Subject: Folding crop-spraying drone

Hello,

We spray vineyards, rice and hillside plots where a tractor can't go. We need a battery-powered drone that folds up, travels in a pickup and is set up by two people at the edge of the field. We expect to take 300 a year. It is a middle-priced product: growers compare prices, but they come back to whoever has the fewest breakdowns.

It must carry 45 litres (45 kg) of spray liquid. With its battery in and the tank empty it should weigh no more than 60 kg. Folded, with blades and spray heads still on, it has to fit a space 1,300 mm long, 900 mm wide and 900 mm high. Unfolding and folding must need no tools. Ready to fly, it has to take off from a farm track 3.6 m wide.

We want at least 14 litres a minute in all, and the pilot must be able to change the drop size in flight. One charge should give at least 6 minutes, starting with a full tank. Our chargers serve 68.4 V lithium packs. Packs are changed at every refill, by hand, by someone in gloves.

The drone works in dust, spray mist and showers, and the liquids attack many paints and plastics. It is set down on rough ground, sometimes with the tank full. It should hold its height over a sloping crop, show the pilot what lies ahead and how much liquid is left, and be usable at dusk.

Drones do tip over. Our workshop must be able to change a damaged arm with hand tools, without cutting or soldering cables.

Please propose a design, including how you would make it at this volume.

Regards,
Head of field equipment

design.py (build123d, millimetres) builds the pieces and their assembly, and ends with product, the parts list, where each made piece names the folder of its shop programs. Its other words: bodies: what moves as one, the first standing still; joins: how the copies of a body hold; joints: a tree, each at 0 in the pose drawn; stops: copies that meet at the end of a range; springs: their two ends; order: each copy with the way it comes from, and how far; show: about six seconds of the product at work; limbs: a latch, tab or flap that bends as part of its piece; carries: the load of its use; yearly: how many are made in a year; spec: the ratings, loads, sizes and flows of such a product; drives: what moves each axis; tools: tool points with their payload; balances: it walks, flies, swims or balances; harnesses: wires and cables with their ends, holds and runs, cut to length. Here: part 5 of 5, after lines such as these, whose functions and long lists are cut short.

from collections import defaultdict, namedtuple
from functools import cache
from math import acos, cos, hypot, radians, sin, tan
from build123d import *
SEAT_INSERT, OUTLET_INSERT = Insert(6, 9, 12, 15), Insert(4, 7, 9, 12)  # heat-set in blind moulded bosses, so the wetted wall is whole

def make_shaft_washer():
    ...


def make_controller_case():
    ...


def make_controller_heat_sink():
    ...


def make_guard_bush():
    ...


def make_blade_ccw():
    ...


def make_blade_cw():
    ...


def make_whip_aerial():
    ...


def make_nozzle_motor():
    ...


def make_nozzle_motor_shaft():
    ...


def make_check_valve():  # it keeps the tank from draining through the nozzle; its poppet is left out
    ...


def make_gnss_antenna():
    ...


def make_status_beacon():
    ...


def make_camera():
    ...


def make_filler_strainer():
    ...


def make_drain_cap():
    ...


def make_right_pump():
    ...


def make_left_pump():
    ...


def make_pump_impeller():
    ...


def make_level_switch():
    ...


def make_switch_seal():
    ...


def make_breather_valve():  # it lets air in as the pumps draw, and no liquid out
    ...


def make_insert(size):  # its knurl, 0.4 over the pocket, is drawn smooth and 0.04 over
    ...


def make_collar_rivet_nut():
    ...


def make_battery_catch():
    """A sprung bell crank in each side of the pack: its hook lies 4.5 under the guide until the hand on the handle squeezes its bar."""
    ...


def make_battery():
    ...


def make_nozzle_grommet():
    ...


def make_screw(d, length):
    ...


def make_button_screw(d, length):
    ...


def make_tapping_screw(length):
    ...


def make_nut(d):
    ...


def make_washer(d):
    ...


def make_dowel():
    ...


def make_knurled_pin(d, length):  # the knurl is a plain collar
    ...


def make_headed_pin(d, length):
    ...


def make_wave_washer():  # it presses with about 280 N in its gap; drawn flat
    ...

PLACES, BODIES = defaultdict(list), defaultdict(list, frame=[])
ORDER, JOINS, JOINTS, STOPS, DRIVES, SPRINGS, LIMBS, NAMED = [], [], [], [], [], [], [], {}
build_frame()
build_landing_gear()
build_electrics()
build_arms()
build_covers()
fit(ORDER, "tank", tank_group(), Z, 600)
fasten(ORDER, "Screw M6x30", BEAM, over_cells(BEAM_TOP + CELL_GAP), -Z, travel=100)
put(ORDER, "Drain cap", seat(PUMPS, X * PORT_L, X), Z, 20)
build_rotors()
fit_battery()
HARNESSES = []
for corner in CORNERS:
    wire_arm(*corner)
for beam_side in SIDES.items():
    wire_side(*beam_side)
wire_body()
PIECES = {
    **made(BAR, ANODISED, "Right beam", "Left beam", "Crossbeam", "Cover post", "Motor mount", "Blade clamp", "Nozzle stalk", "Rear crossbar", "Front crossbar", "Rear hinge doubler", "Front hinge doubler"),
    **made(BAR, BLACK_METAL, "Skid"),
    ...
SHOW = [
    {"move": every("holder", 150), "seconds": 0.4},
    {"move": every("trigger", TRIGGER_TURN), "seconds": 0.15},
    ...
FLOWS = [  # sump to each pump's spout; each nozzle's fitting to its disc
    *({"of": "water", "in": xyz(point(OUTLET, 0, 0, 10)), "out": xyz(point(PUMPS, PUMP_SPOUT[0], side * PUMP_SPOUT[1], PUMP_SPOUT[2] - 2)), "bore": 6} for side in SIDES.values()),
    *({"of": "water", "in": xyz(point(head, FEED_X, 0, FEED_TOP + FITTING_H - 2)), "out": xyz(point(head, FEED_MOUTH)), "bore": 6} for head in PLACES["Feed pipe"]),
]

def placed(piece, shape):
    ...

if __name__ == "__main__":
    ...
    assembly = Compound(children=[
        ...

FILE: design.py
        *placed("Shaft washer", make_shaft_washer()),  # Shaft washer
        *placed("Controller case", make_controller_case()),  # Controller case
        *placed("Controller heat sink", make_controller_heat_sink()),  # Controller heat sink
        *placed("Nozzle grommet", make_nozzle_grommet()),  # Nozzle grommet
        *placed("Nozzle motor", make_nozzle_motor()),  # Nozzle motor

        *placed("Nozzle motor shaft", make_nozzle_motor_shaft()),  # Nozzle motor shaft
        *placed("Check valve", make_check_valve()),  # Check valve
        *placed("Whip aerial", make_whip_aerial()),  # Whip aerial
        *placed("GNSS antenna", make_gnss_antenna()),  # GNSS antenna
        *placed("Status beacon", make_status_beacon()),  # Status beacon
        *placed("Camera", make_camera()),  # Camera
        *placed("Seat insert", make_insert(SEAT_INSERT)),  # Seat insert
        *placed("Outlet insert", make_insert(OUTLET_INSERT)),  # Outlet insert
        *placed("Collar rivet nut", make_collar_rivet_nut()),  # Collar rivet nut
        *placed("Right pump", make_right_pump()),  # Right pump
        *placed("Pump impeller", make_pump_impeller()),  # Pump impeller
        *placed("Left pump", make_left_pump()),  # Left pump
        *placed("Switch seal", make_switch_seal()),  # Switch seal
        *placed("Level switch", make_level_switch()),  # Level switch
        *placed("Breather valve", make_breather_valve()),  # Breather valve
        *placed("Filler strainer", make_filler_strainer()),  # Filler strainer
        *placed("Drain cap", make_drain_cap()),  # Drain cap
        *placed("Guard bush", make_guard_bush()),  # Guard bush
        *placed("Blade CW", make_blade_cw()),  # Blade CW
        *placed("Wave washer", make_wave_washer()),  # Wave washer
        *placed("Blade CCW", make_blade_ccw()),  # Blade CCW
        *placed("Battery", make_battery()),  # Battery
        *placed("Battery catch", make_battery_catch()),  # Battery catch
        *placed("Button screw M3x4", make_button_screw(3, 4)),  # Button screw M3x4
        *placed("Button screw M3x8", make_button_screw(3, 8)),  # Button screw M3x8
        *placed("Button screw M4x12", make_button_screw(4, 12)),  # Button screw M4x12
        *placed("Button screw M4x16", make_button_screw(4, 16)),  # Button screw M4x16
        *placed("Button screw M4x8", make_button_screw(4, 8)),  # Button screw M4x8
        *placed("Button screw M5x8", make_button_screw(5, 8)),  # Button screw M5x8
        *placed("Button screw M8x16", make_button_screw(8, 16)),  # Button screw M8x16
        *placed("Dowel 8x12", make_dowel()),  # Dowel 8x12
        *placed("Headed pin 3x24", make_headed_pin(3, 24)),  # Headed pin 3x24
        *placed("Headed pin 4x24", make_headed_pin(4, 24)),  # Headed pin 4x24
        *placed("Knurled pin 3x36", make_knurled_pin(3, 36)),  # Knurled pin 3x36
        *placed("Knurled pin 3x6", make_knurled_pin(3, 6)),  # Knurled pin 3x6
        *placed("Knurled pin 3x60", make_knurled_pin(3, 60)),  # Knurled pin 3x60
        *placed("Knurled pin 4x24", make_knurled_pin(4, 24)),  # Knurled pin 4x24
        *placed("Lock nut M3", make_nut(3)),  # Lock nut M3
        *placed("Lock nut M4", make_nut(4)),  # Lock nut M4
        *placed("Screw M3x10", make_screw(3, 10)),  # Screw M3x10
        *placed("Screw M3x12", make_screw(3, 12)),  # Screw M3x12
        *placed("Screw M3x16", make_screw(3, 16)),  # Screw M3x16
        *placed("Screw M3x35", make_screw(3, 35)),  # Screw M3x35
        *placed("Screw M3x6", make_screw(3, 6)),  # Screw M3x6
        *placed("Screw M3x8", make_screw(3, 8)),  # Screw M3x8
        *placed("Screw M4x12", make_screw(4, 12)),  # Screw M4x12
        *placed("Screw M4x16", make_screw(4, 16)),  # Screw M4x16
        *placed("Screw M4x35", make_screw(4, 35)),  # Screw M4x35
        *placed("Screw M4x8", make_screw(4, 8)),  # Screw M4x8
        *placed("Screw M5x10", make_screw(5, 10)),  # Screw M5x10
        *placed("Screw M5x12", make_screw(5, 12)),  # Screw M5x12
        *placed("Screw M5x16", make_screw(5, 16)),  # Screw M5x16
        *placed("Screw M5x8", make_screw(5, 8)),  # Screw M5x8
        *placed("Screw M6x12", make_screw(6, 12)),  # Screw M6x12
        *placed("Screw M6x20", make_screw(6, 20)),  # Screw M6x20
        *placed("Screw M6x30", make_screw(6, 30)),  # Screw M6x30
        *placed("Screw M6x75", make_screw(6, 75)),  # Screw M6x75
        *placed("Screw M8x16", make_screw(8, 16)),  # Screw M8x16
        *placed("Screw M8x30", make_screw(8, 30)),  # Screw M8x30
        *placed("Tapping screw 2.9x9.5", make_tapping_screw(9.5)),  # Tapping screw 2.9x9.5
        *placed("Thin nut M10", make_nut(10)),  # Thin nut M10
        *placed("Washer M4", make_washer(4)),  # Washer M4
        *placed("Washer M5", make_washer(5)),  # Washer M5
        *placed("Washer M8", make_washer(8)),  # Washer M8
    ])

product = {
    "name": "Folding crop-spraying drone",
    "yearly": 300,
    "pieces": PIECES,
    "bodies": BODIES,
    "joins": JOINS,
    "joints": JOINTS,
    "stops": STOPS,
    "springs": SPRINGS,
    "limbs": LIMBS,
    "drives": DRIVES,
    "balances": True,  # it flies
    "tools": [{"on": "Tank-1", "at": [50, 0, 520], "payload_kg": 45}],
    "carries": [{"on": ["Tank-1"], "newtons": 450}],
    "harnesses": HARNESSES,
    "order": ORDER,
    "show": SHOW,
    "spec": {"grams": 50000, "volts": 68.4, "flows": FLOWS},
}
